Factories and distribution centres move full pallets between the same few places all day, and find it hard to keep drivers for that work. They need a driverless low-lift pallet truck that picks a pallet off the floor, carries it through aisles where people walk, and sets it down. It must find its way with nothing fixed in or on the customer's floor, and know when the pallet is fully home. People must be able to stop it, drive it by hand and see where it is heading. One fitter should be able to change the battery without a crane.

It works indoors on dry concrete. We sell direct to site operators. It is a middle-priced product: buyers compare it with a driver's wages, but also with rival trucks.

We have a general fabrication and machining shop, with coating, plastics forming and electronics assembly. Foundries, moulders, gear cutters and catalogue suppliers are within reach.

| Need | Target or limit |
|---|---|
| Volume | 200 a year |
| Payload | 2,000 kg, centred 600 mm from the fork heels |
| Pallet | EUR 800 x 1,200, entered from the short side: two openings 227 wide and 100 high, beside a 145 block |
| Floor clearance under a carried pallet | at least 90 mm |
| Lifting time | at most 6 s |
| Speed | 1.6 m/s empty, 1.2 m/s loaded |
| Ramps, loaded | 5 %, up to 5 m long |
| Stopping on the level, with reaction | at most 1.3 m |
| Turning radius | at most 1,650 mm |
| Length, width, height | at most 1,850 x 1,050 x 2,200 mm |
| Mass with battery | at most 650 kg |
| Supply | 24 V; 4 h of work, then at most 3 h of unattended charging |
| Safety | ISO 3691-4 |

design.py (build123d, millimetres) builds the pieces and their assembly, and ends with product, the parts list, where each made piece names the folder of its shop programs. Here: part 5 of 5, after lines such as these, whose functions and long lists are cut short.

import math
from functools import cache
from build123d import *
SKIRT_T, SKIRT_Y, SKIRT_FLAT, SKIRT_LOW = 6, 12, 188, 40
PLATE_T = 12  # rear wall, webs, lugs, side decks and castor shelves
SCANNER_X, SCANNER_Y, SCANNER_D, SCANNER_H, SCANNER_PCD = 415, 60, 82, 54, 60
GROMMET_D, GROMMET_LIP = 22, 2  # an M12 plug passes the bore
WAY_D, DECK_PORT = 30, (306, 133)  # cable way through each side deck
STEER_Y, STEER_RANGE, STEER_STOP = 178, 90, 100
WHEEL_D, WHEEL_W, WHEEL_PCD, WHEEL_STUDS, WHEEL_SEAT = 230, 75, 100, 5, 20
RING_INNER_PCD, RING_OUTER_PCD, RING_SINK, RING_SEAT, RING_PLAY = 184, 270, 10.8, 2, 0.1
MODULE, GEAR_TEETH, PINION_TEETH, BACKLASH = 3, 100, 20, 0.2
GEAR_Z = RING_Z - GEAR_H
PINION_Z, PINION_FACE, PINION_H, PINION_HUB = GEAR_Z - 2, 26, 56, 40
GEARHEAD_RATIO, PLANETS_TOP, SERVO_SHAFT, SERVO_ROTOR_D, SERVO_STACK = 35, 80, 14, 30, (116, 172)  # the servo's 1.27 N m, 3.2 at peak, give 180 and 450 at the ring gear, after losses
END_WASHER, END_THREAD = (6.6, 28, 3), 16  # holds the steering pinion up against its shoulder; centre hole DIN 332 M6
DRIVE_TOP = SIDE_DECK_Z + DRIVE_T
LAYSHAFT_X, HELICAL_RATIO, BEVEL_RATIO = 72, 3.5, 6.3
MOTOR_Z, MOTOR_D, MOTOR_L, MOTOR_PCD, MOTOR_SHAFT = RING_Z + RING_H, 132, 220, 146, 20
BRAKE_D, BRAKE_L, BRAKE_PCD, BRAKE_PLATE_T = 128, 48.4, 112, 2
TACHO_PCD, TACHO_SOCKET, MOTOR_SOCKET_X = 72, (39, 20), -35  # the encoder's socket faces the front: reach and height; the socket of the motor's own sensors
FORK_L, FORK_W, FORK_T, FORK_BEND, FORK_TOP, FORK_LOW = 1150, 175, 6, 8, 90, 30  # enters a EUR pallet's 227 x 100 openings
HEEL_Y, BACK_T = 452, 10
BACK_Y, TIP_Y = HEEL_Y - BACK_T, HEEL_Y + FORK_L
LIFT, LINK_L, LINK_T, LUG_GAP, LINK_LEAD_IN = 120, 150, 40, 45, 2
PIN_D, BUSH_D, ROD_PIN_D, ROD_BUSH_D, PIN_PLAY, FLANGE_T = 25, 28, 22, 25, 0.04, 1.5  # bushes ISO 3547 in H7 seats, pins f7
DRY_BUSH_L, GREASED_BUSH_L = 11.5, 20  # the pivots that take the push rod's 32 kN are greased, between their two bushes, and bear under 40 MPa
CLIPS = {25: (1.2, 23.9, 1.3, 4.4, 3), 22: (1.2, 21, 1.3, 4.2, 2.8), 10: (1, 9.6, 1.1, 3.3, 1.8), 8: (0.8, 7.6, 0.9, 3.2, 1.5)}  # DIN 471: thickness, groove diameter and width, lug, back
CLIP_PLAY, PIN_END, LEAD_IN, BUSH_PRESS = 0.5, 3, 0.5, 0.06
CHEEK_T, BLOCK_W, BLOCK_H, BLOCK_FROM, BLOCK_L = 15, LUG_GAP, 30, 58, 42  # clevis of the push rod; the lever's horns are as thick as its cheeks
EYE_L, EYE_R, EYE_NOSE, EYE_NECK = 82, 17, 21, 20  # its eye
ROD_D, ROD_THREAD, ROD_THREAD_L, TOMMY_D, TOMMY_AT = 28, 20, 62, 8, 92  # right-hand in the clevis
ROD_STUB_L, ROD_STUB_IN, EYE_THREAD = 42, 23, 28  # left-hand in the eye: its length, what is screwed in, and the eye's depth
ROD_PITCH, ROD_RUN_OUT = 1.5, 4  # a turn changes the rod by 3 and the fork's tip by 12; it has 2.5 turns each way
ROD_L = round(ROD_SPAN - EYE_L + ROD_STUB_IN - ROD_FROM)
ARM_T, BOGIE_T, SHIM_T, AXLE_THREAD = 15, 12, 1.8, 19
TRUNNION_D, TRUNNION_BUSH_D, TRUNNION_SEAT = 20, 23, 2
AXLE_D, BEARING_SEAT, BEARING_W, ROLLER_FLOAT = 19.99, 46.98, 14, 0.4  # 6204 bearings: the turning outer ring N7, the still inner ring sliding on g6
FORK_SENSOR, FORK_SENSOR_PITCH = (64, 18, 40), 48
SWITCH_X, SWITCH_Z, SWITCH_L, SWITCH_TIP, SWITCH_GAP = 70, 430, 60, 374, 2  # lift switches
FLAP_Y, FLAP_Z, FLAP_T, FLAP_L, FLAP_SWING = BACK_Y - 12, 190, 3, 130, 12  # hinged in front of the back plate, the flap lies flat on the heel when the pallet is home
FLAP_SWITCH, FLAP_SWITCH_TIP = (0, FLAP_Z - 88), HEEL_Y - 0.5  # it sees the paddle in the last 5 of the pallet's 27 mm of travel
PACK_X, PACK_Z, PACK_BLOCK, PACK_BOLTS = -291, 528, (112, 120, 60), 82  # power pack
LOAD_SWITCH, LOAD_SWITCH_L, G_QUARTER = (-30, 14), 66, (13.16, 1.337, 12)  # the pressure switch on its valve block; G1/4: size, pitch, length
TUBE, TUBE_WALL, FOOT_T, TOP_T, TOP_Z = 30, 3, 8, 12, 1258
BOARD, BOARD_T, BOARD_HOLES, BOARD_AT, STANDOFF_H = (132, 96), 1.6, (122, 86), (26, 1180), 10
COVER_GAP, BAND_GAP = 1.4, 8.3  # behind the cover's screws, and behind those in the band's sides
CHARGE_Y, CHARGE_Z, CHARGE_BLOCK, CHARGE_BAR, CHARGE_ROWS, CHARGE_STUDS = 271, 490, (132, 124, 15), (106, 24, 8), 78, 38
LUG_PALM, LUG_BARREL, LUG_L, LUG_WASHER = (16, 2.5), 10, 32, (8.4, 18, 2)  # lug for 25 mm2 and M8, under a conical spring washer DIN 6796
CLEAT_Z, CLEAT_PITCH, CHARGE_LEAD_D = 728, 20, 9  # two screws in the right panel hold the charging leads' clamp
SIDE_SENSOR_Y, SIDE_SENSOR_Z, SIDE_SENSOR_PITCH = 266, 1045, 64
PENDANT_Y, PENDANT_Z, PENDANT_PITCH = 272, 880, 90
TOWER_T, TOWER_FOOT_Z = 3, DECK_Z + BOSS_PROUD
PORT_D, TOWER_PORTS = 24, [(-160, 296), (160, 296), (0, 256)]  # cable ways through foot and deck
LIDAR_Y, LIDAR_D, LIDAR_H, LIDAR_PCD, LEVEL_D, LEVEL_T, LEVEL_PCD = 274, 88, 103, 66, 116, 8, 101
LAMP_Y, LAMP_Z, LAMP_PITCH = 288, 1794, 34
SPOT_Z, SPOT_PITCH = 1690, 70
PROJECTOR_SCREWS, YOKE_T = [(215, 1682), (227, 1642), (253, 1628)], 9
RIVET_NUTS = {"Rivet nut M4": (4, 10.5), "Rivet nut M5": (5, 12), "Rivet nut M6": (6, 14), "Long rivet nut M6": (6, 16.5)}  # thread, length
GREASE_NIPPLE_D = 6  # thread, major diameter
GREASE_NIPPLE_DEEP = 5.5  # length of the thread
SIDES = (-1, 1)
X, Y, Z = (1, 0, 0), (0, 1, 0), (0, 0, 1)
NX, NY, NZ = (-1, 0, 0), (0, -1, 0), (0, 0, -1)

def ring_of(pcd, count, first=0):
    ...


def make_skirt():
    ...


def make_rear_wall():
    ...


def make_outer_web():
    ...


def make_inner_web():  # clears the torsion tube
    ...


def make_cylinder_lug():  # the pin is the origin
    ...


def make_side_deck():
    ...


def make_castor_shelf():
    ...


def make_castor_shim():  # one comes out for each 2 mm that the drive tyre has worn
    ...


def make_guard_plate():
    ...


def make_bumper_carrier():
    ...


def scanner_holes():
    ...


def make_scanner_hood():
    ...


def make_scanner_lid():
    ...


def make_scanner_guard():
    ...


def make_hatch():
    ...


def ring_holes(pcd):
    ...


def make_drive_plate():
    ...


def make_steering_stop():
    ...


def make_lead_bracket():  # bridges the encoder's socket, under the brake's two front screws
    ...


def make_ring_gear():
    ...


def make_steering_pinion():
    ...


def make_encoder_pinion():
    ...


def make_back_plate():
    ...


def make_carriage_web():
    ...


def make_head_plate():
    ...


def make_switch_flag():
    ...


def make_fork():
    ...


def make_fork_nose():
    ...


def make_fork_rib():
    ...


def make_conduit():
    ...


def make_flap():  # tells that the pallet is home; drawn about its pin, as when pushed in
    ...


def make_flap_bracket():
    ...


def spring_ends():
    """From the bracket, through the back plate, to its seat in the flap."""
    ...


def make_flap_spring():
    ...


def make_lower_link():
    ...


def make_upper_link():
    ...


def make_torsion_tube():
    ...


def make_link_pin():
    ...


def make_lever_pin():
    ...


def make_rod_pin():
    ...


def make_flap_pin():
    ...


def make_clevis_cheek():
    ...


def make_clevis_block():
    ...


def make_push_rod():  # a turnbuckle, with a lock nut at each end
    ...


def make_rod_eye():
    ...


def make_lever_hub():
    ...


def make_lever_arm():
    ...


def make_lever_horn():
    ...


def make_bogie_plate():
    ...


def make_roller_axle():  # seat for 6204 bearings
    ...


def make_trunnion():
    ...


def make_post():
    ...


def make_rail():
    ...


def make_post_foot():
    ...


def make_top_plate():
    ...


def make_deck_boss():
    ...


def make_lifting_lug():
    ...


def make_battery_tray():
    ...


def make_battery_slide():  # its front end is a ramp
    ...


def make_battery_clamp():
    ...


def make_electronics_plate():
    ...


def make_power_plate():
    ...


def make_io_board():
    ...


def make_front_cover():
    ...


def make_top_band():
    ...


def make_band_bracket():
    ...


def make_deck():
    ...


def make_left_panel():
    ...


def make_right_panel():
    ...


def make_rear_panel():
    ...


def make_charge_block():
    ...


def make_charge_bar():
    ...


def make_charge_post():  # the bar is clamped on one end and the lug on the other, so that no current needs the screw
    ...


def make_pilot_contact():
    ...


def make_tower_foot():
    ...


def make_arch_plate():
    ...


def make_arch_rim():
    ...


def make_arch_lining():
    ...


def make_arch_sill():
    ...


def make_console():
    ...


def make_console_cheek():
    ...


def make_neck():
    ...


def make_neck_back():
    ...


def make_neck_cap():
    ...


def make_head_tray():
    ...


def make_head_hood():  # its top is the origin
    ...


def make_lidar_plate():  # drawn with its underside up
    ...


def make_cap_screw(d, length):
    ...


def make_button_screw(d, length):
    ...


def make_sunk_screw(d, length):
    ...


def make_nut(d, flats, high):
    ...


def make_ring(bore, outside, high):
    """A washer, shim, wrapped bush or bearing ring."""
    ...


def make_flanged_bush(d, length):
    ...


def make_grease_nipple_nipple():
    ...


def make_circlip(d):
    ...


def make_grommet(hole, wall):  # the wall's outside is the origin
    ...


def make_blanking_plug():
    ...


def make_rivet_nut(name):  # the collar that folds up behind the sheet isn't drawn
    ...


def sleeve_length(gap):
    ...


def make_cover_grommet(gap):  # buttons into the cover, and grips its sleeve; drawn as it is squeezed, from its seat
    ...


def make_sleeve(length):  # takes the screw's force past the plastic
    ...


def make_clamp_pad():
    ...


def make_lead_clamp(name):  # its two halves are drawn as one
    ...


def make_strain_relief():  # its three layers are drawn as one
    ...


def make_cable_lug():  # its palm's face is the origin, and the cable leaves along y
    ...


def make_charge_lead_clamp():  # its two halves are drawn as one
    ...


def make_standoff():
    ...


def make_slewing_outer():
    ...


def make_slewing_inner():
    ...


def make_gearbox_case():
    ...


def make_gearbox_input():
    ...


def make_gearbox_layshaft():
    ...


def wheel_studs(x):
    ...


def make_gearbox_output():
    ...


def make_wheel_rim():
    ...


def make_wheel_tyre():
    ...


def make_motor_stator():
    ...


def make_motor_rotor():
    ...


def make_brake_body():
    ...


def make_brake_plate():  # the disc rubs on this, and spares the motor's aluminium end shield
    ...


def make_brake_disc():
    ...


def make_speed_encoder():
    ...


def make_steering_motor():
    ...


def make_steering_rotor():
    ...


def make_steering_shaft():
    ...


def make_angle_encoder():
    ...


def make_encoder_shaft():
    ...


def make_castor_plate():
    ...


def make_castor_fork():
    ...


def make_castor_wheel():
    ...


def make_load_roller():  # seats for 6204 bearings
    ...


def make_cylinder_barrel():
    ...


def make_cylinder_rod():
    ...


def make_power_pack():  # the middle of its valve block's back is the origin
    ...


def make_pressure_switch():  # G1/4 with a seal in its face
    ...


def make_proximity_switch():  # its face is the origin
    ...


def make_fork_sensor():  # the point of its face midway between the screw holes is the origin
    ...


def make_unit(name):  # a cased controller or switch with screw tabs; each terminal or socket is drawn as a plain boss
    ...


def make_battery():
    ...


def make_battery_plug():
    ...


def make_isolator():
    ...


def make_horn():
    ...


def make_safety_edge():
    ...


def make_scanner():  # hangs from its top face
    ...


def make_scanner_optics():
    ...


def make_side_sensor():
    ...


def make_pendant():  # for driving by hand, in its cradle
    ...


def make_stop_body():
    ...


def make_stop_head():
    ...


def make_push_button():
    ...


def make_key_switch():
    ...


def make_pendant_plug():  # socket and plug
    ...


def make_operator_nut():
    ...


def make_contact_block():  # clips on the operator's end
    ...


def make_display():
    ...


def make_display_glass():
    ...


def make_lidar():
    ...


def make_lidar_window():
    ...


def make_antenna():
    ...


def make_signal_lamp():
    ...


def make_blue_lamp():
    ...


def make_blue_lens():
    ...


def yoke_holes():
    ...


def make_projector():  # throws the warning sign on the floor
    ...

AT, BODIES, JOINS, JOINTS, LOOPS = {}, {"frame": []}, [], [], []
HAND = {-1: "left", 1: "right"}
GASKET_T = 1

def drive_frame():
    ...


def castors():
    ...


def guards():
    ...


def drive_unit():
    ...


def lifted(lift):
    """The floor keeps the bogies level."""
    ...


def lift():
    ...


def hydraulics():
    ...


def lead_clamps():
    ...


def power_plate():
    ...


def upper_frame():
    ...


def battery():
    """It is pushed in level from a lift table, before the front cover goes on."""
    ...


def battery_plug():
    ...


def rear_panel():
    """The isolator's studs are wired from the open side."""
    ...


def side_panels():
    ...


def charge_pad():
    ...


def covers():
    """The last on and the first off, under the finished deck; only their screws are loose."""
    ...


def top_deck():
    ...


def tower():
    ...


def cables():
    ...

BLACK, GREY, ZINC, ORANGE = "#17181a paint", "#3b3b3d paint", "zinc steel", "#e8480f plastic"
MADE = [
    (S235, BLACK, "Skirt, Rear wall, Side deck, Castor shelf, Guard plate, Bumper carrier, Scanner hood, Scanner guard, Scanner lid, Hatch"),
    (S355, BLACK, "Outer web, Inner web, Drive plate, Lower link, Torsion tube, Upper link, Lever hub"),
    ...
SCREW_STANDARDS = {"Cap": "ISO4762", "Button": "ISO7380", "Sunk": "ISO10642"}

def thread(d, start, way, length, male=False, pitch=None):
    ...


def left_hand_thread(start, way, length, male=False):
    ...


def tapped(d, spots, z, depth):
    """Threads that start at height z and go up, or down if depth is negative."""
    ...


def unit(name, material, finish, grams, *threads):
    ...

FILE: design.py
def bought():
    gearbox, motor = "upright helical-bevel drive gearbox 22:1, 400 N m, spigot 160 g6, oil filled", "three-phase traction motor 24 V 1.55 kW 3100 rpm with sensor bearing and thermal sensor"
    ring, wheel, brake = "bolted crossed roller bearing 160 x 295 x 35, static 173 kN", "polyurethane drive wheel 230 x 75, five studs", "two-circuit spring-applied brake 24 V, each 20 W and 8 N m, with steel friction plate"
    steering, encoder = "servo motor 24 V 400 W with long-nosed planetary gearhead 35:1 and resolver", "multi-turn absolute safety encoder 24 V with bearing nose and keyed shaft for a pinion, CANopen"
    castor, cylinder = "spring-loaded swivel castor, top plate 100 x 85, 125 x 40 polyurethane, 400 kg, 150 N/mm, travel 10", "single-acting hydraulic cylinder 45/30, stroke 120, 200 bar, with hose-burst valve"
    scanner, lidar, display = "safety laser scanner 24 V 4 W, 275 degrees, protective field 3 m", "3D lidar 24 V 15 W, 360 degrees", "7 inch touch panel 24 V 6 W with twelve keys"
    stop, blue, bush = "emergency stop button 22 mm, 40 mm head, twist release", "blue arc warning lamp 24 V 10 W, beam 30 degrees down", "mild steel strip with sintered bronze and PTFE lining"
    gauge_port = thread(G_QUARTER[0], (LOAD_SWITCH[0], -PACK_BLOCK[1], LOAD_SWITCH[1]), Y, G_QUARTER[2] + 2, pitch=G_QUARTER[1])
    pocketed = "mild steel strip with sintered bronze and acetal lining"
    cast, light, dark, black = ("cast iron", "grey paint"), ("aluminium", "aluminium"), ("aluminium", "black paint"), ("PA6", "black plastic")
    steel, rubber, operator_thread = ("steel", "steel"), ("rubber EPDM", "black rubber"), thread(22, (0, 0, 0), NZ, 14, True, 1)
    return {
        **{name: {"bought": f"{SCREW_STANDARDS[name.split()[0]]} {name.split()[-1]}", "finish": ZINC} for name in AT if " screw " in name},
        **{name: {"bought": f"{'ISO4035' if name.startswith('Thin') else 'ISO4032'} {name.split()[-1]}"} for name in AT if name.startswith(("Nut", "Thin nut"))},
        **{name: unit(f"blind rivet nut M{d} x {length}, small countersunk head, steel", "steel", ZINC, round(d * d * length / 190, 1), thread(d, (0, 0, -length), Z, d + 0.5)) for name, (d, length) in RIVET_NUTS.items()},
        **{f"Circlip {d}": {**unit(f"shaft circlip DIN 471 {d} x {t}, groove {groove} x {wide}", "spring steel", "blackened spring steel", round(d * d / 330, 1)), "flexible": True} for d, (t, groove, wide, *_) in CLIPS.items()},
        "Dry bush 25": unit("flanged composite bush 25 x 28 x 11.5, flange 35", bush, "tin-plated steel", 15),
        **{f"Greased bush {d}": unit(f"flanged wrapped bush {d} x {d + 3} x {GREASED_BUSH_L}, flange {d + 10}, with grease pockets, 70 MPa swinging", pocketed, "tin-plated steel", grams) for d, grams in ((22, 18), (25, 21))},
        "Grease nipple": unit("grease nipple M6, DIN 71412 A, straight", ZINC, ZINC, 3.1, thread(GREASE_NIPPLE_D, (0, 0, -GREASE_NIPPLE_DEEP), Z, GREASE_NIPPLE_DEEP, True)),
        "Wrapped bush": unit("wrapped composite bush 20 x 23 x 15", bush, "tin-plated steel", 11),
        "Shim ring": unit("shim ring 20 x 28 x 1.8, steel, DIN 988", *steel, 4.3),
        "Bearing inner ring": {"bought": "BEARING 6204"},
        "Bearing outer ring": {"bought": "BEARING 6204"},
        "Large washer M8": unit("large or penny washer ISO7093 M8, 24 x 2, zinc steel", "steel", ZINC, 6),
        "End washer": unit("shaft end washer 6.6 x 28 x 3, zinc steel", "steel", ZINC, 14),
        "Left-hand nut": unit("thin nut ISO 8675 M20 x 1.5, left-hand, zinc steel", "steel", ZINC, 36, left_hand_thread((0, 0, 0), Z, 10)),
        "Blanking plug": unit("snap-in blanking plug for a 30 hole", "LDPE", "#3b3b3d plastic", 3),
        "Short grommet": unit("rubber mounting grommet for a 12 hole in 4 mm sheet, bore 9, collars 1.5", *rubber, 0.7),
        "Long grommet": unit("rubber mounting grommet for a 12 hole in 4 mm sheet, bore 9, collars 1.5 and 8.5", *rubber, 1.8),
        "Short sleeve": unit("flanged compression limiter for M6, 9 x 6.6, steel", "steel", ZINC, 2.7),
        "Long sleeve": unit("flanged compression limiter for M6, 9 x 13.5, steel", "steel", ZINC, 4.4),
        "Pad sleeve": unit("flanged compression limiter for M6, 9 x 15, steel", "steel", ZINC, 4.8),
        "Clamp pad": unit("self-adhesive foam strip 9 x 4", "foam", "black foam", 0.3),
        "Motor lead clamp": unit("split cable clamp, three ways of 9 mm", *black, 35),
        "Brake lead clamp": unit("split cable clamp, three ways of 5 mm", *black, 40),
        "Strain relief": unit("split cable clamp, three ways of 9 mm over three of 5 mm", *black, 45),
        "Cable lug": unit("tubular cable lug 25 mm2, M8, tinned copper", "copper", "tin", 10),
        "Spring washer M8": unit("conical spring washer DIN 6796 8.4 x 18 x 2, drawn pressed flat", "spring steel", ZINC, 3.1),
        "Washer M4": {"bought": "ISO7089 M4"},
        "Charge lead clamp": unit("split cable clamp on a stand-off with brass inserts, two ways of 9 mm", *black, 35, *tapped(4, [(0, s * CLEAT_PITCH / 2) for s in SIDES], 0, 10)),
        "Frame grommet": unit("rubber cable grommet for a 30 hole in 12 mm plate", *rubber, 5),
        "Tower grommet": unit("rubber cable grommet for a 24 hole in 8 mm plate", *rubber, 3),
        "Skirt grommet": unit("rubber cable grommet for a 22 hole in 6 mm plate", *rubber, 2.5),
        "Lidar grommet": unit("rubber cable grommet for a 24 hole in 3 mm sheet", *rubber, 2),
        "Control gasket": unit("rubber washer 22 x 29 x 1", *rubber, 0.3),
        "Standoff": unit("brass board spacer M3 x 10 with stud", "brass", "brass", 2.2, thread(3, (0, 0, 0), NZ, 6, True), thread(3, (0, 0, STANDOFF_H), NZ, 6)),
        "Slewing outer ring": unit(ring, "bearing steel", "ground steel", 6500),
        "Slewing inner ring": unit(ring, "bearing steel", "ground steel", 4900),
        "Gearbox case": unit(gearbox, *cast, 19000, *tapped(10, ring_holes(RING_INNER_PCD), GEAR_Z, -22), *tapped(6, ring_of(MOTOR_PCD, 4, 45), MOTOR_Z, -16)),
        "Gearbox input": unit(gearbox, *steel, 800),
        "Gearbox layshaft": unit(gearbox, *steel, 1700),
        "Gearbox output": unit(gearbox, *steel, 4400, *[thread(12, at.position, NX, 27, True) for at in wheel_studs(WHEEL_SEAT)]),
        "Wheel rim": unit(wheel, *cast, 4200),
        "Wheel tyre": unit(wheel, "polyurethane rubber", "#8a5a22 rubber", 1300),
        "Motor stator": unit(motor, *light, 11500, *tapped(6, ring_of(BRAKE_PCD, 3, 90), MOTOR_L, -16)),
        "Motor rotor": unit(motor, *steel, 5500),
        "Brake body": unit(brake, "steel", ZINC, 2300, *tapped(4, ring_of(TACHO_PCD, 2), BRAKE_L, -10)),
        "Brake disc": unit(brake, *light, 250),
        "Brake plate": unit(brake, *steel, 170),
        "Speed encoder": unit("hollow-shaft safety encoder 24 V, sine and cosine", *light, 300),
        "Steering motor": unit(steering, *dark, 2910),
        "Steering rotor": unit(steering, *steel, 390),
        "Steering shaft": unit(steering, *steel, 900, *tapped(6, [(0, 0)], PINION_Z - DRIVE_TOP + 1, END_THREAD)),
        "Angle encoder": unit(encoder, *light, 400),
        "Encoder shaft": unit(encoder, *steel, 60),
        "Castor plate": unit(castor, "steel", ZINC, 470),
        "Castor fork": unit(castor, "steel", ZINC, 1100),
        "Castor wheel": unit(castor, "polyurethane on aluminium", "#8a5a22 plastic", 900),
        "Load roller": unit("pallet truck roller 85 x 75, polyurethane on steel, bored 47 for bearings", "polyurethane on steel", "#8a5a22 plastic", 1100),
        "Cylinder barrel": unit(cylinder, "steel", "black paint", 2800),
        "Cylinder rod": unit(cylinder, "steel", "chrome", 2000),
        "Power pack": unit("hydraulic power pack 24 V 0.8 kW, 2.4 l/min, with contactor, 180 bar relief, check valve, and lowering valve with flow regulator", *dark, 10500, *[thread(10, (s * PACK_BOLTS / 2, 0, 0), NY, 20) for s in SIDES], gauge_port),
        "Pressure switch": unit("safety pressure switch G1/4, 24 V, PL d, two channels, set to 60 bar, bears 400", "stainless steel", "steel", 110, thread(G_QUARTER[0], (0, 0, 0), NZ, G_QUARTER[2], True, G_QUARTER[1])),
        "Proximity switch": unit("inductive safety switch M12 x 1, 24 V, PL d, 4 mm, two safe outputs", "brass", "nickel", 30, thread(12, (0, 0, -0.5), NZ, SWITCH_L - 8.5, True, 1)),
        "Fork sensor": unit("ultrasonic safety sensor 24 V 1 W, PL d, flat lobe 34 degrees wide and 10 high, switched ranges, two safe outputs", *black, 70, *[thread(5, (s * FORK_SENSOR_PITCH / 2, 0, 0), NY, 10) for s in SIDES]),
        "Safety edge": unit("rubber safety bumper on a steel fixing strip, with contact strip 8.2 kohm", *rubber, 1300),
        "Scanner": unit(scanner, *dark, 350, *tapped(5, [(x - SCANNER_X, y - SCANNER_Y) for x, y in scanner_holes()], 0, -10)),
        "Scanner optics": unit(scanner, "PC", "#0c0c10 plastic", 100),
        "Battery": unit("lithium iron phosphate battery 24 V 200 Ah with protection, thermistors, and a charging contactor that pilot contacts release", "steel", "dark grey paint", 55000),
        "Battery plug": unit("two-pole battery plug, size 175, 280 A", "PC", "red plastic", 180),
        "Isolator": unit("battery isolator switch 48 V 250 A", "PA6", "red plastic", 220),
        "Computer": unit("fanless computer 24 V 45 W", *light, 1600),
        "Network switch": unit("Ethernet switch with wireless client and one powered port, 24 V 25 W", *dark, 550),
        "Safety controller": unit("safety controller 24 V 8 W with encoder inputs, eight two-pole 2 A outputs that it reads back, and coded, latched terminals", "PC", "yellow plastic", 750),
        "Steering drive": unit("servo drive 24 V 20 A, 50 A peak, CANopen, safe torque off", *dark, 450),
        "Converter": unit("isolated DC converter 24 V to 24 V 300 W with fused outputs, one of them buffered for 2 s at 5 A", *light, 600),
        "Inertial sensor": unit("inertial sensor 24 V 1 W, CAN", *dark, 90),
        "Inverter": unit("traction inverter 24 V 240 A peak, CANopen, with precharge, safe torque off, encoder and thermal inputs", *dark, 1700),
        "Contactor": unit("main contactor 24 V 250 A, breaks 1000 A, with mirror contact, coil 12 W", *black, 650),
        "Fuse holder": unit("fuse holder with fuses 200 A, 40 A, 20 A and 10 A", *black, 180),
        "Horn": unit("horn 24 V 12 W", "steel", "black paint", 220),
        "Side sensor": unit("side distance sensor 24 V 2 W, CAN", *black, 260, *tapped(5, [(0, s * SIDE_SENSOR_PITCH / 2) for s in SIDES], 0, 10)),
        "Pendant": unit("hand pendant 24 V with stop button, in its cradle", *black, 420, *tapped(5, [(0, s * PENDANT_PITCH / 2) for s in SIDES], 0, 10)),
        "Stop body": unit(stop, *black, 25, operator_thread),
        "Stop head": unit(stop, "PA6", "#b3161b plastic", 20),
        "Push button": unit("push button 22 mm, flush", *black, 20, operator_thread),
        "Key switch": unit("key switch 22 mm, two positions", "zinc", "chrome", 60, operator_thread),
        "Pendant plug": unit("circular panel socket 22 mm, 8 poles, with its plug", "zinc", "chrome", 70, operator_thread),
        "Control nut": unit("ring nut M22 x 1", *black, 3, thread(22, (0, 0, 0), Z, 6, pitch=1)),
        "Contact block": unit("contact block 24 V 6 A, two contacts, with its clip", *black, 25),
        "Display": unit(display, *dark, 850),
        "Display glass": unit(display, "glass", "#3a55d8 plastic", 50),
        "Lidar": unit(lidar, *light, 700, *tapped(4, ring_of(LIDAR_PCD, 4, 45), 0, 10)),
        "Lidar window": unit(lidar, "PC", "#0c0c10 plastic", 60),
        "Antenna": unit("wireless antenna 2.4 and 5 GHz, M8 stud", *black, 25, thread(8, (0, 0, 0), NZ, 11, True)),
        "Signal lamp": unit("green LED signal lamp 24 V 2 W", "PC", "#2fe08a plastic", 45, *tapped(4, [(0, s * LAMP_PITCH / 2) for s in SIDES], 0, 8)),
        "Blue lamp": unit(blue, *dark, 420, *tapped(5, [(s * SPOT_PITCH / 2, 12) for s in SIDES], 0, 10)),
        "Blue lens": unit(blue, "PC", "#2050ff plastic", 25),
        "Projector": unit("floor sign LED projector 24 V 15 W, in its yoke", *dark, 540, *[thread(5, at.position, at.z_axis.direction, YOKE_T) for at in yoke_holes()]),
    }


def pieces():
    made = {name: {"folder": name.lower().replace(" ", "_"), "material": material, "finish": finish} for material, finish, names in MADE for name in names.split(", ")}
    made["Push rod"]["threads"] = [thread(ROD_THREAD, (0, 0, 0), Z, ROD_THREAD_L - ROD_RUN_OUT, True, ROD_PITCH), left_hand_thread((0, 0, ROD_L), NZ, ROD_STUB_L - ROD_RUN_OUT, True)]
    made["Rear wall"]["threads"] = [thread(12, (SWITCH_X, 0, z), Y, PLATE_T, pitch=1) for z in (SWITCH_Z, SWITCH_Z + LIFT)]
    made["Back plate"]["threads"] = [thread(12, (FLAP_SWITCH[0], BACK_Y, FLAP_SWITCH[1]), Y, BACK_T, pitch=1)]
    made["Clevis block"]["threads"] = [thread(ROD_THREAD, (0, 0, 0), Z, BLOCK_L, pitch=ROD_PITCH)]
    made["Rod eye"]["threads"] = [left_hand_thread((0, -EYE_L, 0), Y, EYE_THREAD)]
    return {**made, **bought()}


if __name__ == "__main__":
    order = [*drive_frame(), *castors(), *guards(), *lift(), *power_plate(), *drive_unit(), *lead_clamps(), *hydraulics(), *upper_frame(), *battery(), *rear_panel(), *side_panels(), *charge_pad(), *top_deck(), *tower(), *battery_plug(), *covers()]
    assembly = Compound(children=[
        *[at * make_rear_wall() for at in AT["Rear wall"]],  # Rear wall
        *[at * make_skirt() for at in AT["Skirt"]],  # Skirt
        *[at * make_outer_web() for at in AT["Outer web"]],  # Outer web
        *[at * make_inner_web() for at in AT["Inner web"]],  # Inner web
        *[at * make_cylinder_lug() for at in AT["Cylinder lug"]],  # Cylinder lug
        *[at * make_side_deck() for at in AT["Side deck"]],  # Side deck
        *[at * make_castor_shelf() for at in AT["Castor shelf"]],  # Castor shelf
        *[at * make_guard_plate() for at in AT["Guard plate"]],  # Guard plate
        *[at * make_bumper_carrier() for at in AT["Bumper carrier"]],  # Bumper carrier
        *[at * make_scanner_hood() for at in AT["Scanner hood"]],  # Scanner hood
        *[at * make_scanner_guard() for at in AT["Scanner guard"]],  # Scanner guard
        *[at * make_castor_shim() for at in AT["Castor shim"]],  # Castor shim
        *[at * make_castor_plate() for at in AT["Castor plate"]],  # Castor plate
        *[at * make_castor_fork() for at in AT["Castor fork"]],  # Castor fork
        *[at * make_castor_wheel() for at in AT["Castor wheel"]],  # Castor wheel
        *[at * make_hatch() for at in AT["Hatch"]],  # Hatch
        *[at * make_safety_edge() for at in AT["Safety edge"]],  # Safety edge
        *[at * make_scanner() for at in AT["Scanner"]],  # Scanner
        *[at * make_scanner_optics() for at in AT["Scanner optics"]],  # Scanner optics
        *[at * make_scanner_lid() for at in AT["Scanner lid"]],  # Scanner lid
        *[at * make_cylinder_barrel() for at in AT["Cylinder barrel"]],  # Cylinder barrel
        *[at * make_cylinder_rod() for at in AT["Cylinder rod"]],  # Cylinder rod
        *[at * make_link_pin() for at in AT["Link pin"]],  # Link pin
        *[at * make_back_plate() for at in AT["Back plate"]],  # Back plate
        *[at * make_head_plate() for at in AT["Head plate"]],  # Head plate
        *[at * make_switch_flag() for at in AT["Switch flag"]],  # Switch flag
        *[at * make_carriage_web() for at in AT["Carriage web"]],  # Carriage web
        *[at * make_fork() for at in AT["Fork"]],  # Fork
        *[at * make_fork_nose() for at in AT["Fork nose"]],  # Fork nose
        *[at * make_fork_rib() for at in AT["Fork rib"]],  # Fork rib
        *[at * make_conduit() for at in AT["Conduit"]],  # Conduit
        *[at * make_flap_bracket() for at in AT["Flap bracket"]],  # Flap bracket
        *[at * make_fork_sensor() for at in AT["Fork sensor"]],  # Fork sensor
        *[at * make_proximity_switch() for at in AT["Proximity switch"]],  # Proximity switch
        *[at * make_flap_spring() for at in AT["Flap spring"]],  # Flap spring
        *[at * make_flap() for at in AT["Flap"]],  # Flap
        *[at * make_flap_pin() for at in AT["Flap pin"]],  # Flap pin
        *[at * make_lever_hub() for at in AT["Lever hub"]],  # Lever hub
        *[at * make_lever_arm() for at in AT["Lever arm"]],  # Lever arm
        *[at * make_lever_horn() for at in AT["Lever horn"]],  # Lever horn
        *[at * make_bogie_plate() for at in AT["Bogie plate"]],  # Bogie plate
        *[at * make_load_roller() for at in AT["Load roller"]],  # Load roller
        *[at * make_roller_axle() for at in AT["Roller axle"]],  # Roller axle
        *[at * make_ring(28.7, 47, BEARING_W) for at in AT["Bearing outer ring"]],  # Bearing outer ring
        *[at * make_ring(20, 28.6, BEARING_W) for at in AT["Bearing inner ring"]],  # Bearing inner ring
        *[at * make_trunnion() for at in AT["Trunnion"]],  # Trunnion
        *[at * make_clevis_cheek() for at in AT["Clevis cheek"]],  # Clevis cheek
        *[at * make_clevis_block() for at in AT["Clevis block"]],  # Clevis block
        *[at * make_rod_eye() for at in AT["Rod eye"]],  # Rod eye
        *[at * make_push_rod() for at in AT["Push rod"]],  # Push rod
        *[at * make_rod_pin() for at in AT["Rod pin"]],  # Rod pin
        *[at * make_lower_link() for at in AT["Lower link"]],  # Lower link
        *[at * make_torsion_tube() for at in AT["Torsion tube"]],  # Torsion tube
        *[at * make_lever_pin() for at in AT["Lever pin"]],  # Lever pin
        *[at * make_upper_link() for at in AT["Upper link"]],  # Upper link
        *[at * make_power_plate() for at in AT["Power plate"]],  # Power plate
        *[at * make_unit("Inverter") for at in AT["Inverter"]],  # Inverter
        *[at * make_unit("Contactor") for at in AT["Contactor"]],  # Contactor
        *[at * make_unit("Fuse holder") for at in AT["Fuse holder"]],  # Fuse holder
        *[at * make_drive_plate() for at in AT["Drive plate"]],  # Drive plate
        *[at * make_slewing_outer() for at in AT["Slewing outer ring"]],  # Slewing outer ring
        *[at * make_slewing_inner() for at in AT["Slewing inner ring"]],  # Slewing inner ring
        *[at * make_steering_motor() for at in AT["Steering motor"]],  # Steering motor
        *[at * make_steering_rotor() for at in AT["Steering rotor"]],  # Steering rotor
        *[at * make_steering_shaft() for at in AT["Steering shaft"]],  # Steering shaft
        *[at * make_steering_pinion() for at in AT["Steering pinion"]],  # Steering pinion
        *[at * make_angle_encoder() for at in AT["Angle encoder"]],  # Angle encoder
        *[at * make_encoder_shaft() for at in AT["Encoder shaft"]],  # Encoder shaft
        *[at * make_encoder_pinion() for at in AT["Encoder pinion"]],  # Encoder pinion
        *[at * make_gearbox_case() for at in AT["Gearbox case"]],  # Gearbox case
        *[at * make_gearbox_input() for at in AT["Gearbox input"]],  # Gearbox input
        *[at * make_gearbox_layshaft() for at in AT["Gearbox layshaft"]],  # Gearbox layshaft
        *[at * make_gearbox_output() for at in AT["Gearbox output"]],  # Gearbox output
        *[at * make_wheel_rim() for at in AT["Wheel rim"]],  # Wheel rim
        *[at * make_wheel_tyre() for at in AT["Wheel tyre"]],  # Wheel tyre
        *[at * make_ring_gear() for at in AT["Ring gear"]],  # Ring gear
        *[at * make_steering_stop() for at in AT["Steering stop"]],  # Steering stop
        *[at * make_motor_stator() for at in AT["Motor stator"]],  # Motor stator
        *[at * make_motor_rotor() for at in AT["Motor rotor"]],  # Motor rotor
        *[at * make_brake_body() for at in AT["Brake body"]],  # Brake body
        *[at * make_brake_plate() for at in AT["Brake plate"]],  # Brake plate
        *[at * make_brake_disc() for at in AT["Brake disc"]],  # Brake disc
        *[at * make_speed_encoder() for at in AT["Speed encoder"]],  # Speed encoder
        *[at * make_lead_clamp("Motor lead clamp") for at in AT["Motor lead clamp"]],  # Motor lead clamp
        *[at * make_lead_clamp("Brake lead clamp") for at in AT["Brake lead clamp"]],  # Brake lead clamp
        *[at * make_lead_bracket() for at in AT["Lead bracket"]],  # Lead bracket
        *[at * make_strain_relief() for at in AT["Strain relief"]],  # Strain relief
        *[at * make_power_pack() for at in AT["Power pack"]],  # Power pack
        *[at * make_pressure_switch() for at in AT["Pressure switch"]],  # Pressure switch
        *[at * make_post_foot() for at in AT["Post foot"]],  # Post foot
        *[at * make_post() for at in AT["Post"]],  # Post
        *[at * make_rail() for at in AT["Rail"]],  # Rail
        *[at * make_battery_tray() for at in AT["Battery tray"]],  # Battery tray
        *[at * make_battery_slide() for at in AT["Battery slide"]],  # Battery slide
        *[at * make_top_plate() for at in AT["Top plate"]],  # Top plate
        *[at * make_deck_boss() for at in AT["Deck boss"]],  # Deck boss
        *[at * make_lifting_lug() for at in AT["Lifting lug"]],  # Lifting lug
        *[at * make_band_bracket() for at in AT["Band bracket"]],  # Band bracket
        *[at * make_horn() for at in AT["Horn"]],  # Horn
        *[at * make_electronics_plate() for at in AT["Electronics plate"]],  # Electronics plate
        *[at * make_unit("Computer") for at in AT["Computer"]],  # Computer
        *[at * make_unit("Network switch") for at in AT["Network switch"]],  # Network switch
        *[at * make_unit("Safety controller") for at in AT["Safety controller"]],  # Safety controller
        *[at * make_unit("Steering drive") for at in AT["Steering drive"]],  # Steering drive
        *[at * make_unit("Converter") for at in AT["Converter"]],  # Converter
        *[at * make_unit("Inertial sensor") for at in AT["Inertial sensor"]],  # Inertial sensor
        *[at * make_io_board() for at in AT["IO board"]],  # IO board
        *[at * make_battery() for at in AT["Battery"]],  # Battery
        *[at * make_battery_plug() for at in AT["Battery plug"]],  # Battery plug
        *[at * make_battery_clamp() for at in AT["Battery clamp"]],  # Battery clamp
        *[at * make_clamp_pad() for at in AT["Clamp pad"]],  # Clamp pad
        *[at * make_left_panel() for at in AT["Left panel"]],  # Left panel
        *[at * make_side_sensor() for at in AT["Side sensor"]],  # Side sensor
        *[at * make_pendant() for at in AT["Pendant"]],  # Pendant
        *[at * make_right_panel() for at in AT["Right panel"]],  # Right panel
        *[at * make_charge_lead_clamp() for at in AT["Charge lead clamp"]],  # Charge lead clamp
        *[at * make_charge_block() for at in AT["Charge block"]],  # Charge block
        *[at * make_charge_bar() for at in AT["Charge bar"]],  # Charge bar
        *[at * make_charge_post() for at in AT["Charge post"]],  # Charge post
        *[at * make_cable_lug() for at in AT["Cable lug"]],  # Cable lug
        *[at * make_pilot_contact() for at in AT["Pilot contact"]],  # Pilot contact
        *[at * make_rear_panel() for at in AT["Rear panel"]],  # Rear panel
        *[at * make_isolator() for at in AT["Isolator"]],  # Isolator
        *[at * make_front_cover() for at in AT["Front cover"]],  # Front cover
        *[at * make_top_band() for at in AT["Top band"]],  # Top band
        *[at * make_deck() for at in AT["Deck"]],  # Deck
        *[at * make_stop_body() for at in AT["Stop body"]],  # Stop body
        *[at * make_stop_head() for at in AT["Stop head"]],  # Stop head
        *[at * make_operator_nut() for at in AT["Control nut"]],  # Control nut
        *[at * make_contact_block() for at in AT["Contact block"]],  # Contact block
        *[at * make_push_button() for at in AT["Push button"]],  # Push button
        *[at * make_key_switch() for at in AT["Key switch"]],  # Key switch
        *[at * make_pendant_plug() for at in AT["Pendant plug"]],  # Pendant plug
        *[at * make_tower_foot() for at in AT["Tower foot"]],  # Tower foot
        *[at * make_arch_plate() for at in AT["Arch plate"]],  # Arch plate
        *[at * make_arch_rim() for at in AT["Arch rim"]],  # Arch rim
        *[at * make_arch_lining() for at in AT["Arch lining"]],  # Arch lining
        *[at * make_arch_sill() for at in AT["Arch sill"]],  # Arch sill
        *[at * make_console() for at in AT["Console"]],  # Console
        *[at * make_console_cheek() for at in AT["Console cheek"]],  # Console cheek
        *[at * make_neck() for at in AT["Neck"]],  # Neck
        *[at * make_neck_back() for at in AT["Neck back"]],  # Neck back
        *[at * make_neck_cap() for at in AT["Neck cap"]],  # Neck cap
        *[at * make_display() for at in AT["Display"]],  # Display
        *[at * make_display_glass() for at in AT["Display glass"]],  # Display glass
        *[at * make_blue_lamp() for at in AT["Blue lamp"]],  # Blue lamp
        *[at * make_blue_lens() for at in AT["Blue lens"]],  # Blue lens
        *[at * make_projector() for at in AT["Projector"]],  # Projector
        *[at * make_head_tray() for at in AT["Head tray"]],  # Head tray
        *[at * make_head_hood() for at in AT["Head hood"]],  # Head hood
        *[at * make_signal_lamp() for at in AT["Signal lamp"]],  # Signal lamp
        *[at * make_antenna() for at in AT["Antenna"]],  # Antenna
        *[at * make_lidar_plate() for at in AT["Lidar plate"]],  # Lidar plate
        *[at * make_lidar() for at in AT["Lidar"]],  # Lidar
        *[at * make_lidar_window() for at in AT["Lidar window"]],  # Lidar window
        *[at * make_blanking_plug() for at in AT["Blanking plug"]],  # Blanking plug
        *[at * make_button_screw(4, 10) for at in AT["Button screw M4x10"]],  # Button screw M4x10
        *[at * make_button_screw(4, 20) for at in AT["Button screw M4x20"]],  # Button screw M4x20
        *[at * make_button_screw(4, 8) for at in AT["Button screw M4x8"]],  # Button screw M4x8
        *[at * make_button_screw(5, 10) for at in AT["Button screw M5x10"]],  # Button screw M5x10
        *[at * make_button_screw(5, 16) for at in AT["Button screw M5x16"]],  # Button screw M5x16
        *[at * make_button_screw(5, 20) for at in AT["Button screw M5x20"]],  # Button screw M5x20
        *[at * make_button_screw(6, 10) for at in AT["Button screw M6x10"]],  # Button screw M6x10
        *[at * make_button_screw(6, 16) for at in AT["Button screw M6x16"]],  # Button screw M6x16
        *[at * make_button_screw(6, 20) for at in AT["Button screw M6x20"]],  # Button screw M6x20
        *[at * make_button_screw(6, 25) for at in AT["Button screw M6x25"]],  # Button screw M6x25
        *[at * make_button_screw(6, 30) for at in AT["Button screw M6x30"]],  # Button screw M6x30
        *[at * make_button_screw(8, 12) for at in AT["Button screw M8x12"]],  # Button screw M8x12
        *[at * make_button_screw(8, 20) for at in AT["Button screw M8x20"]],  # Button screw M8x20
        *[at * make_cap_screw(10, 25) for at in AT["Cap screw M10x25"]],  # Cap screw M10x25
        *[at * make_cap_screw(10, 30) for at in AT["Cap screw M10x30"]],  # Cap screw M10x30
        *[at * make_cap_screw(10, 40) for at in AT["Cap screw M10x40"]],  # Cap screw M10x40
        *[at * make_cap_screw(10, 65) for at in AT["Cap screw M10x65"]],  # Cap screw M10x65
        *[at * make_cap_screw(10, 90) for at in AT["Cap screw M10x90"]],  # Cap screw M10x90
        *[at * make_cap_screw(12, 35) for at in AT["Cap screw M12x35"]],  # Cap screw M12x35
        *[at * make_cap_screw(3, 6) for at in AT["Cap screw M3x6"]],  # Cap screw M3x6
        *[at * make_cap_screw(4, 40) for at in AT["Cap screw M4x40"]],  # Cap screw M4x40
        *[at * make_cap_screw(5, 10) for at in AT["Cap screw M5x10"]],  # Cap screw M5x10
        *[at * make_cap_screw(5, 12) for at in AT["Cap screw M5x12"]],  # Cap screw M5x12
        *[at * make_cap_screw(5, 16) for at in AT["Cap screw M5x16"]],  # Cap screw M5x16
        *[at * make_cap_screw(5, 20) for at in AT["Cap screw M5x20"]],  # Cap screw M5x20
        *[at * make_cap_screw(6, 16) for at in AT["Cap screw M6x16"]],  # Cap screw M6x16
        *[at * make_cap_screw(6, 25) for at in AT["Cap screw M6x25"]],  # Cap screw M6x25
        *[at * make_cap_screw(6, 35) for at in AT["Cap screw M6x35"]],  # Cap screw M6x35
        *[at * make_cap_screw(6, 65) for at in AT["Cap screw M6x65"]],  # Cap screw M6x65
        *[at * make_cap_screw(8, 20) for at in AT["Cap screw M8x20"]],  # Cap screw M8x20
        *[at * make_circlip(10) for at in AT["Circlip 10"]],  # Circlip 10
        *[at * make_circlip(22) for at in AT["Circlip 22"]],  # Circlip 22
        *[at * make_circlip(25) for at in AT["Circlip 25"]],  # Circlip 25
        *[at * make_circlip(8) for at in AT["Circlip 8"]],  # Circlip 8
        *[at * make_ring(22, 29, GASKET_T) for at in AT["Control gasket"]],  # Control gasket
        *[at * make_ring(*END_WASHER) for at in AT["End washer"]],  # End washer
        *[at * make_flanged_bush(PIN_D, DRY_BUSH_L) for at in AT["Dry bush 25"]],  # Dry bush 25
        *[at * make_flanged_bush(ROD_PIN_D, GREASED_BUSH_L) for at in AT["Greased bush 22"]],  # Greased bush 22
        *[at * make_flanged_bush(PIN_D, GREASED_BUSH_L) for at in AT["Greased bush 25"]],  # Greased bush 25
        *[at * make_grease_nipple_nipple() for at in AT["Grease nipple"]],  # Grease nipple
        *[at * make_grommet(WAY_D, PLATE_T) for at in AT["Frame grommet"]],  # Frame grommet
        *[at * make_ring(8.4, 24, 2) for at in AT["Large washer M8"]],  # Large washer M8
        *[at * make_nut(ROD_THREAD, 30, 10) for at in AT["Left-hand nut"]],  # Left-hand nut
        *[at * make_grommet(PORT_D, TOWER_T) for at in AT["Lidar grommet"]],  # Lidar grommet
        *[at * make_cover_grommet(BAND_GAP) for at in AT["Long grommet"]],  # Long grommet
        *[at * make_rivet_nut("Long rivet nut M6") for at in AT["Long rivet nut M6"]],  # Long rivet nut M6
        *[at * make_sleeve(sleeve_length(BAND_GAP)) for at in AT["Long sleeve"]],  # Long sleeve
        *[at * make_nut(12, 18, 10.8) for at in AT["Nut M12"]],  # Nut M12
        *[at * make_nut(4, 7, 3.2) for at in AT["Nut M4"]],  # Nut M4
        *[at * make_nut(5, 8, 4.7) for at in AT["Nut M5"]],  # Nut M5
        *[at * make_nut(6, 10, 5.2) for at in AT["Nut M6"]],  # Nut M6
        *[at * make_nut(8, 13, 6.8) for at in AT["Nut M8"]],  # Nut M8
        *[at * make_sleeve(CHARGE_BLOCK[2]) for at in AT["Pad sleeve"]],  # Pad sleeve
        *[at * make_rivet_nut("Rivet nut M4") for at in AT["Rivet nut M4"]],  # Rivet nut M4
        *[at * make_rivet_nut("Rivet nut M5") for at in AT["Rivet nut M5"]],  # Rivet nut M5
        *[at * make_rivet_nut("Rivet nut M6") for at in AT["Rivet nut M6"]],  # Rivet nut M6
        *[at * make_ring(20.1, 28, SHIM_T) for at in AT["Shim ring"]],  # Shim ring
        *[at * make_cover_grommet(COVER_GAP) for at in AT["Short grommet"]],  # Short grommet
        *[at * make_sleeve(sleeve_length(COVER_GAP)) for at in AT["Short sleeve"]],  # Short sleeve
        *[at * make_grommet(GROMMET_D, SKIRT_T) for at in AT["Skirt grommet"]],  # Skirt grommet
        *[at * make_ring(*LUG_WASHER) for at in AT["Spring washer M8"]],  # Spring washer M8
        *[at * make_standoff() for at in AT["Standoff"]],  # Standoff
        *[at * make_sunk_screw(10, 25) for at in AT["Sunk screw M10x25"]],  # Sunk screw M10x25
        *[at * make_sunk_screw(4, 10) for at in AT["Sunk screw M4x10"]],  # Sunk screw M4x10
        *[at * make_sunk_screw(4, 16) for at in AT["Sunk screw M4x16"]],  # Sunk screw M4x16
        *[at * make_sunk_screw(4, 35) for at in AT["Sunk screw M4x35"]],  # Sunk screw M4x35
        *[at * make_sunk_screw(5, 12) for at in AT["Sunk screw M5x12"]],  # Sunk screw M5x12
        *[at * make_sunk_screw(6, 35) for at in AT["Sunk screw M6x35"]],  # Sunk screw M6x35
        *[at * make_sunk_screw(8, 55) for at in AT["Sunk screw M8x55"]],  # Sunk screw M8x55
        *[at * make_nut(12, 18, 6) for at in AT["Thin nut M12x1"]],  # Thin nut M12x1
        *[at * make_nut(20, 30, 10) for at in AT["Thin nut M20x1.5"]],  # Thin nut M20x1.5
        *[at * make_nut(8, 13, 4) for at in AT["Thin nut M8"]],  # Thin nut M8
        *[at * make_grommet(PORT_D, FOOT_T) for at in AT["Tower grommet"]],  # Tower grommet
        *[at * make_ring(4.3, 9, 0.8) for at in AT["Washer M4"]],  # Washer M4

        *[at * make_ring(TRUNNION_D, TRUNNION_BUSH_D + BUSH_PRESS, ARM_T) for at in AT["Wrapped bush"]],  # Wrapped bush
    ])

    product = {
        "name": "Driverless pallet truck",
        "yearly": 200,
        "pieces": pieces(),
        "bodies": BODIES,
        "joins": JOINS,
        "joints": JOINTS,
        "loops": LOOPS,
        "stops": [
            {"joint": "lift", "at": 0, "between": ["Cylinder rod-1", "Cylinder barrel-1"]},
            {"joint": "lift", "at": LIFT, "between": ["Cylinder rod-1", "Cylinder barrel-1"]},
            *[{"joint": "steering", "at": s * STEER_STOP, "between": ["Steering stop-1", "Drive plate-1"]} for s in SIDES],
            {"joint": "flap", "at": -FLAP_SWING, "between": ["Flap-1", "Back plate-1"]},
            {"joint": "flap", "at": 0, "between": ["Flap-1", "Flap bracket-1"]},
        ],
        "couples": [
            {"follows": "steering pinion", "drive": "steering", "ratio": -GEAR_TEETH / PINION_TEETH, "between": ["Steering pinion-1", "Ring gear-1"]},
            {"follows": "steering rotor", "drive": "steering pinion", "ratio": GEARHEAD_RATIO, "between": ["Steering rotor-1", "Steering shaft-1"], "unit": True},
            {"follows": "encoder pinion", "drive": "steering", "ratio": -GEAR_TEETH / PINION_TEETH, "between": ["Encoder pinion-1", "Ring gear-1"]},
            {"follows": "layshaft", "drive": "traction", "ratio": BEVEL_RATIO, "between": ["Gearbox layshaft-1", "Gearbox output-1"], "unit": True},
            {"follows": "rotor", "drive": "layshaft", "ratio": -HELICAL_RATIO, "between": ["Gearbox input-1", "Gearbox layshaft-1"], "unit": True},
        ],
        "springs": [{"copy": "Flap spring-1", "from": ["carriage", list(spring_ends()[0])], "to": ["flap", list(spring_ends()[1])]}],
        "drives": [
            {"joint": "traction", "by": ["Motor stator-1", "Motor rotor-1"], "rated": 100, "peak": 300, "speed": 840, "brake": True},
            {"joint": "steering", "by": ["Steering motor-1", "Steering rotor-1"], "rated": 150, "peak": 400, "speed": 60, "brake": False},
            {"joint": "lift", "by": ["Cylinder barrel-1", "Cylinder rod-1"], "rated": 25000, "peak": 28000, "speed": 25, "brake": True},  # 157 bar at 2.4 l/min; no brake, but the power pack's check valve holds the load
        ],
        "tools": [{"on": "Fork-1", "at": [0, HEEL_Y + 600, FORK_TOP], "payload_kg": 2000}],
        "rolls": {"along": list(NY), "wheels": [["traction", "Wheel tyre-1"], *[[f"{hand} castor wheel", f"Castor wheel-{k + 1}"] for k, hand in enumerate(HAND.values())], *[[body, names[0]] for body, names in BODIES.items() if body.endswith("roller")]]},
        "carries": [{"on": ["Fork-1", "Fork-2"], "newtons": 19600}],
        # Power rail, 24 V 200 A: battery > plug > isolator > 200 A fuse > main contactor; return through the inverter's minus post. Red and black, 35 mm2.
        #   Traction motor, 1.55 kW, 240 A peak: inverter, three orange leads of 25 mm2; one grey cable brings its sensor bearing and thermal sensor to the inverter.
        #   Key lead: isolator > 10 A fuse > inverter, thin red. It feeds the inverter's logic, and charges its capacitors before the contactor closes.
        #   Pump, 0.8 kW, 90 A peak: its own contactor in the power pack, red and black, 25 mm2.
        # Steering rail, 24 V 40 A: isolator > 40 A fuse > steering drive, 6 mm2. Steering motor, 400 W, 50 A peak: orange motor cable, grey resolver cable.
        # Charging bars, 100 A: copper post, lug and 25 mm2 lead, red and black. They are dead until both pilot contacts (thin grey leads) release the battery's charging contactor.
        # Control rail, 24 V 12.5 A: isolator > 20 A fuse > converter > computer, network switch, safety controller and IO board, a grey cable each.
        #   The safety controller's output, 5 A, is buffered for 2 s. It also feeds the controller's sensors and all the coils that it switches.
        # Logic rail, 5 V 0.5 A: made on the IO board.
        # Safety controller, yellow cables on coded, latched terminals. In: both stop buttons, both scanners, safety edge, both fork sensors, flap switch, low and high switch,
        #   pressure switch, reset button, key switch, pendant, speed encoder, angle encoder, main contactor's mirror contact (a welded contact bars the reset).
        #   Out, each on both poles and read back: safe torque off of the inverter and of the steering drive, main contactor's coil (0.5 A), the brake's two coils (0.8 A each),
        #   lowering valve (0.8 A) and pump contactor (0.5 A). Nothing that moves the truck passes the IO board.
        # A stop drops valve and pump at once. The inverter then brakes on a ramp, 1.5 m/s2 empty and 1 loaded, which the speed encoder watches;
        #   at standstill, or as soon as the ramp is missed, torque goes off, the brake closes, and the contactor opens unloaded.
        # The brake has two stages of 8 N m, each 1,530 N at the floor. The first alone slows the empty truck at 2.8 m/s2, 3.3 if it bites a fifth harder; the load rollers would lift at 3.6.
        #   The second closes with it if the pressure switch tells of over 800 kg, and else at standstill. The high switch stops the pump short of the cylinder's end, so the pressure is the load's.
        #   Both hold the loaded truck on 12 %, where the drive climbs 8.4, and stop it from 1.2 m/s in 0.6 m.
        # Watched speeds: 1.6 m/s only with the forks down and the flap out, else 1.2; forks first, 0.3.
        # With the forks up, the scanners' stop field reaches 2.1 m ahead of the bumper, or 0.5 m while the watched speed is at most 0.3.
        # The fork sensors are never muted. Their faces lie 59 inside a pallet's far end, and the flat lobes pass under its board and between its blocks.
        #   With the low switch on they look 300 ahead, along the pallet's openings; with the forks up 1,000, where the two lobes cover the load's 800 width.
        # IO board, grey cables. In: start button. Out: horn, both signal lamps, blue lamp, projector. CAN: computer, battery, inverter, steering drive, both side sensors.
        # Network switch: computer, safety controller, lidar with its power (green); both antennas (black). Computer: display and inertial sensor (green).
        "cables": cables(),
        "order": order,
        "show": [
            {"move": {"roll": -600}, "light": True, "seconds": 1.4},
            *[{"move": lifted(height), "seconds": 0.25, "steady": True} for height in range(20, LIFT + 1, 20)],
            {"move": {"roll": 0}, "seconds": 1.4},
            {"move": {"steering": STEER_RANGE}, "seconds": 0.7},
            {"move": {"steering": -STEER_RANGE}, "seconds": 1.1},
            {"move": {"steering": 0}, "seconds": 0.6},
        ],
        "spec": {"grams": 550000, "volts": 24},
    }
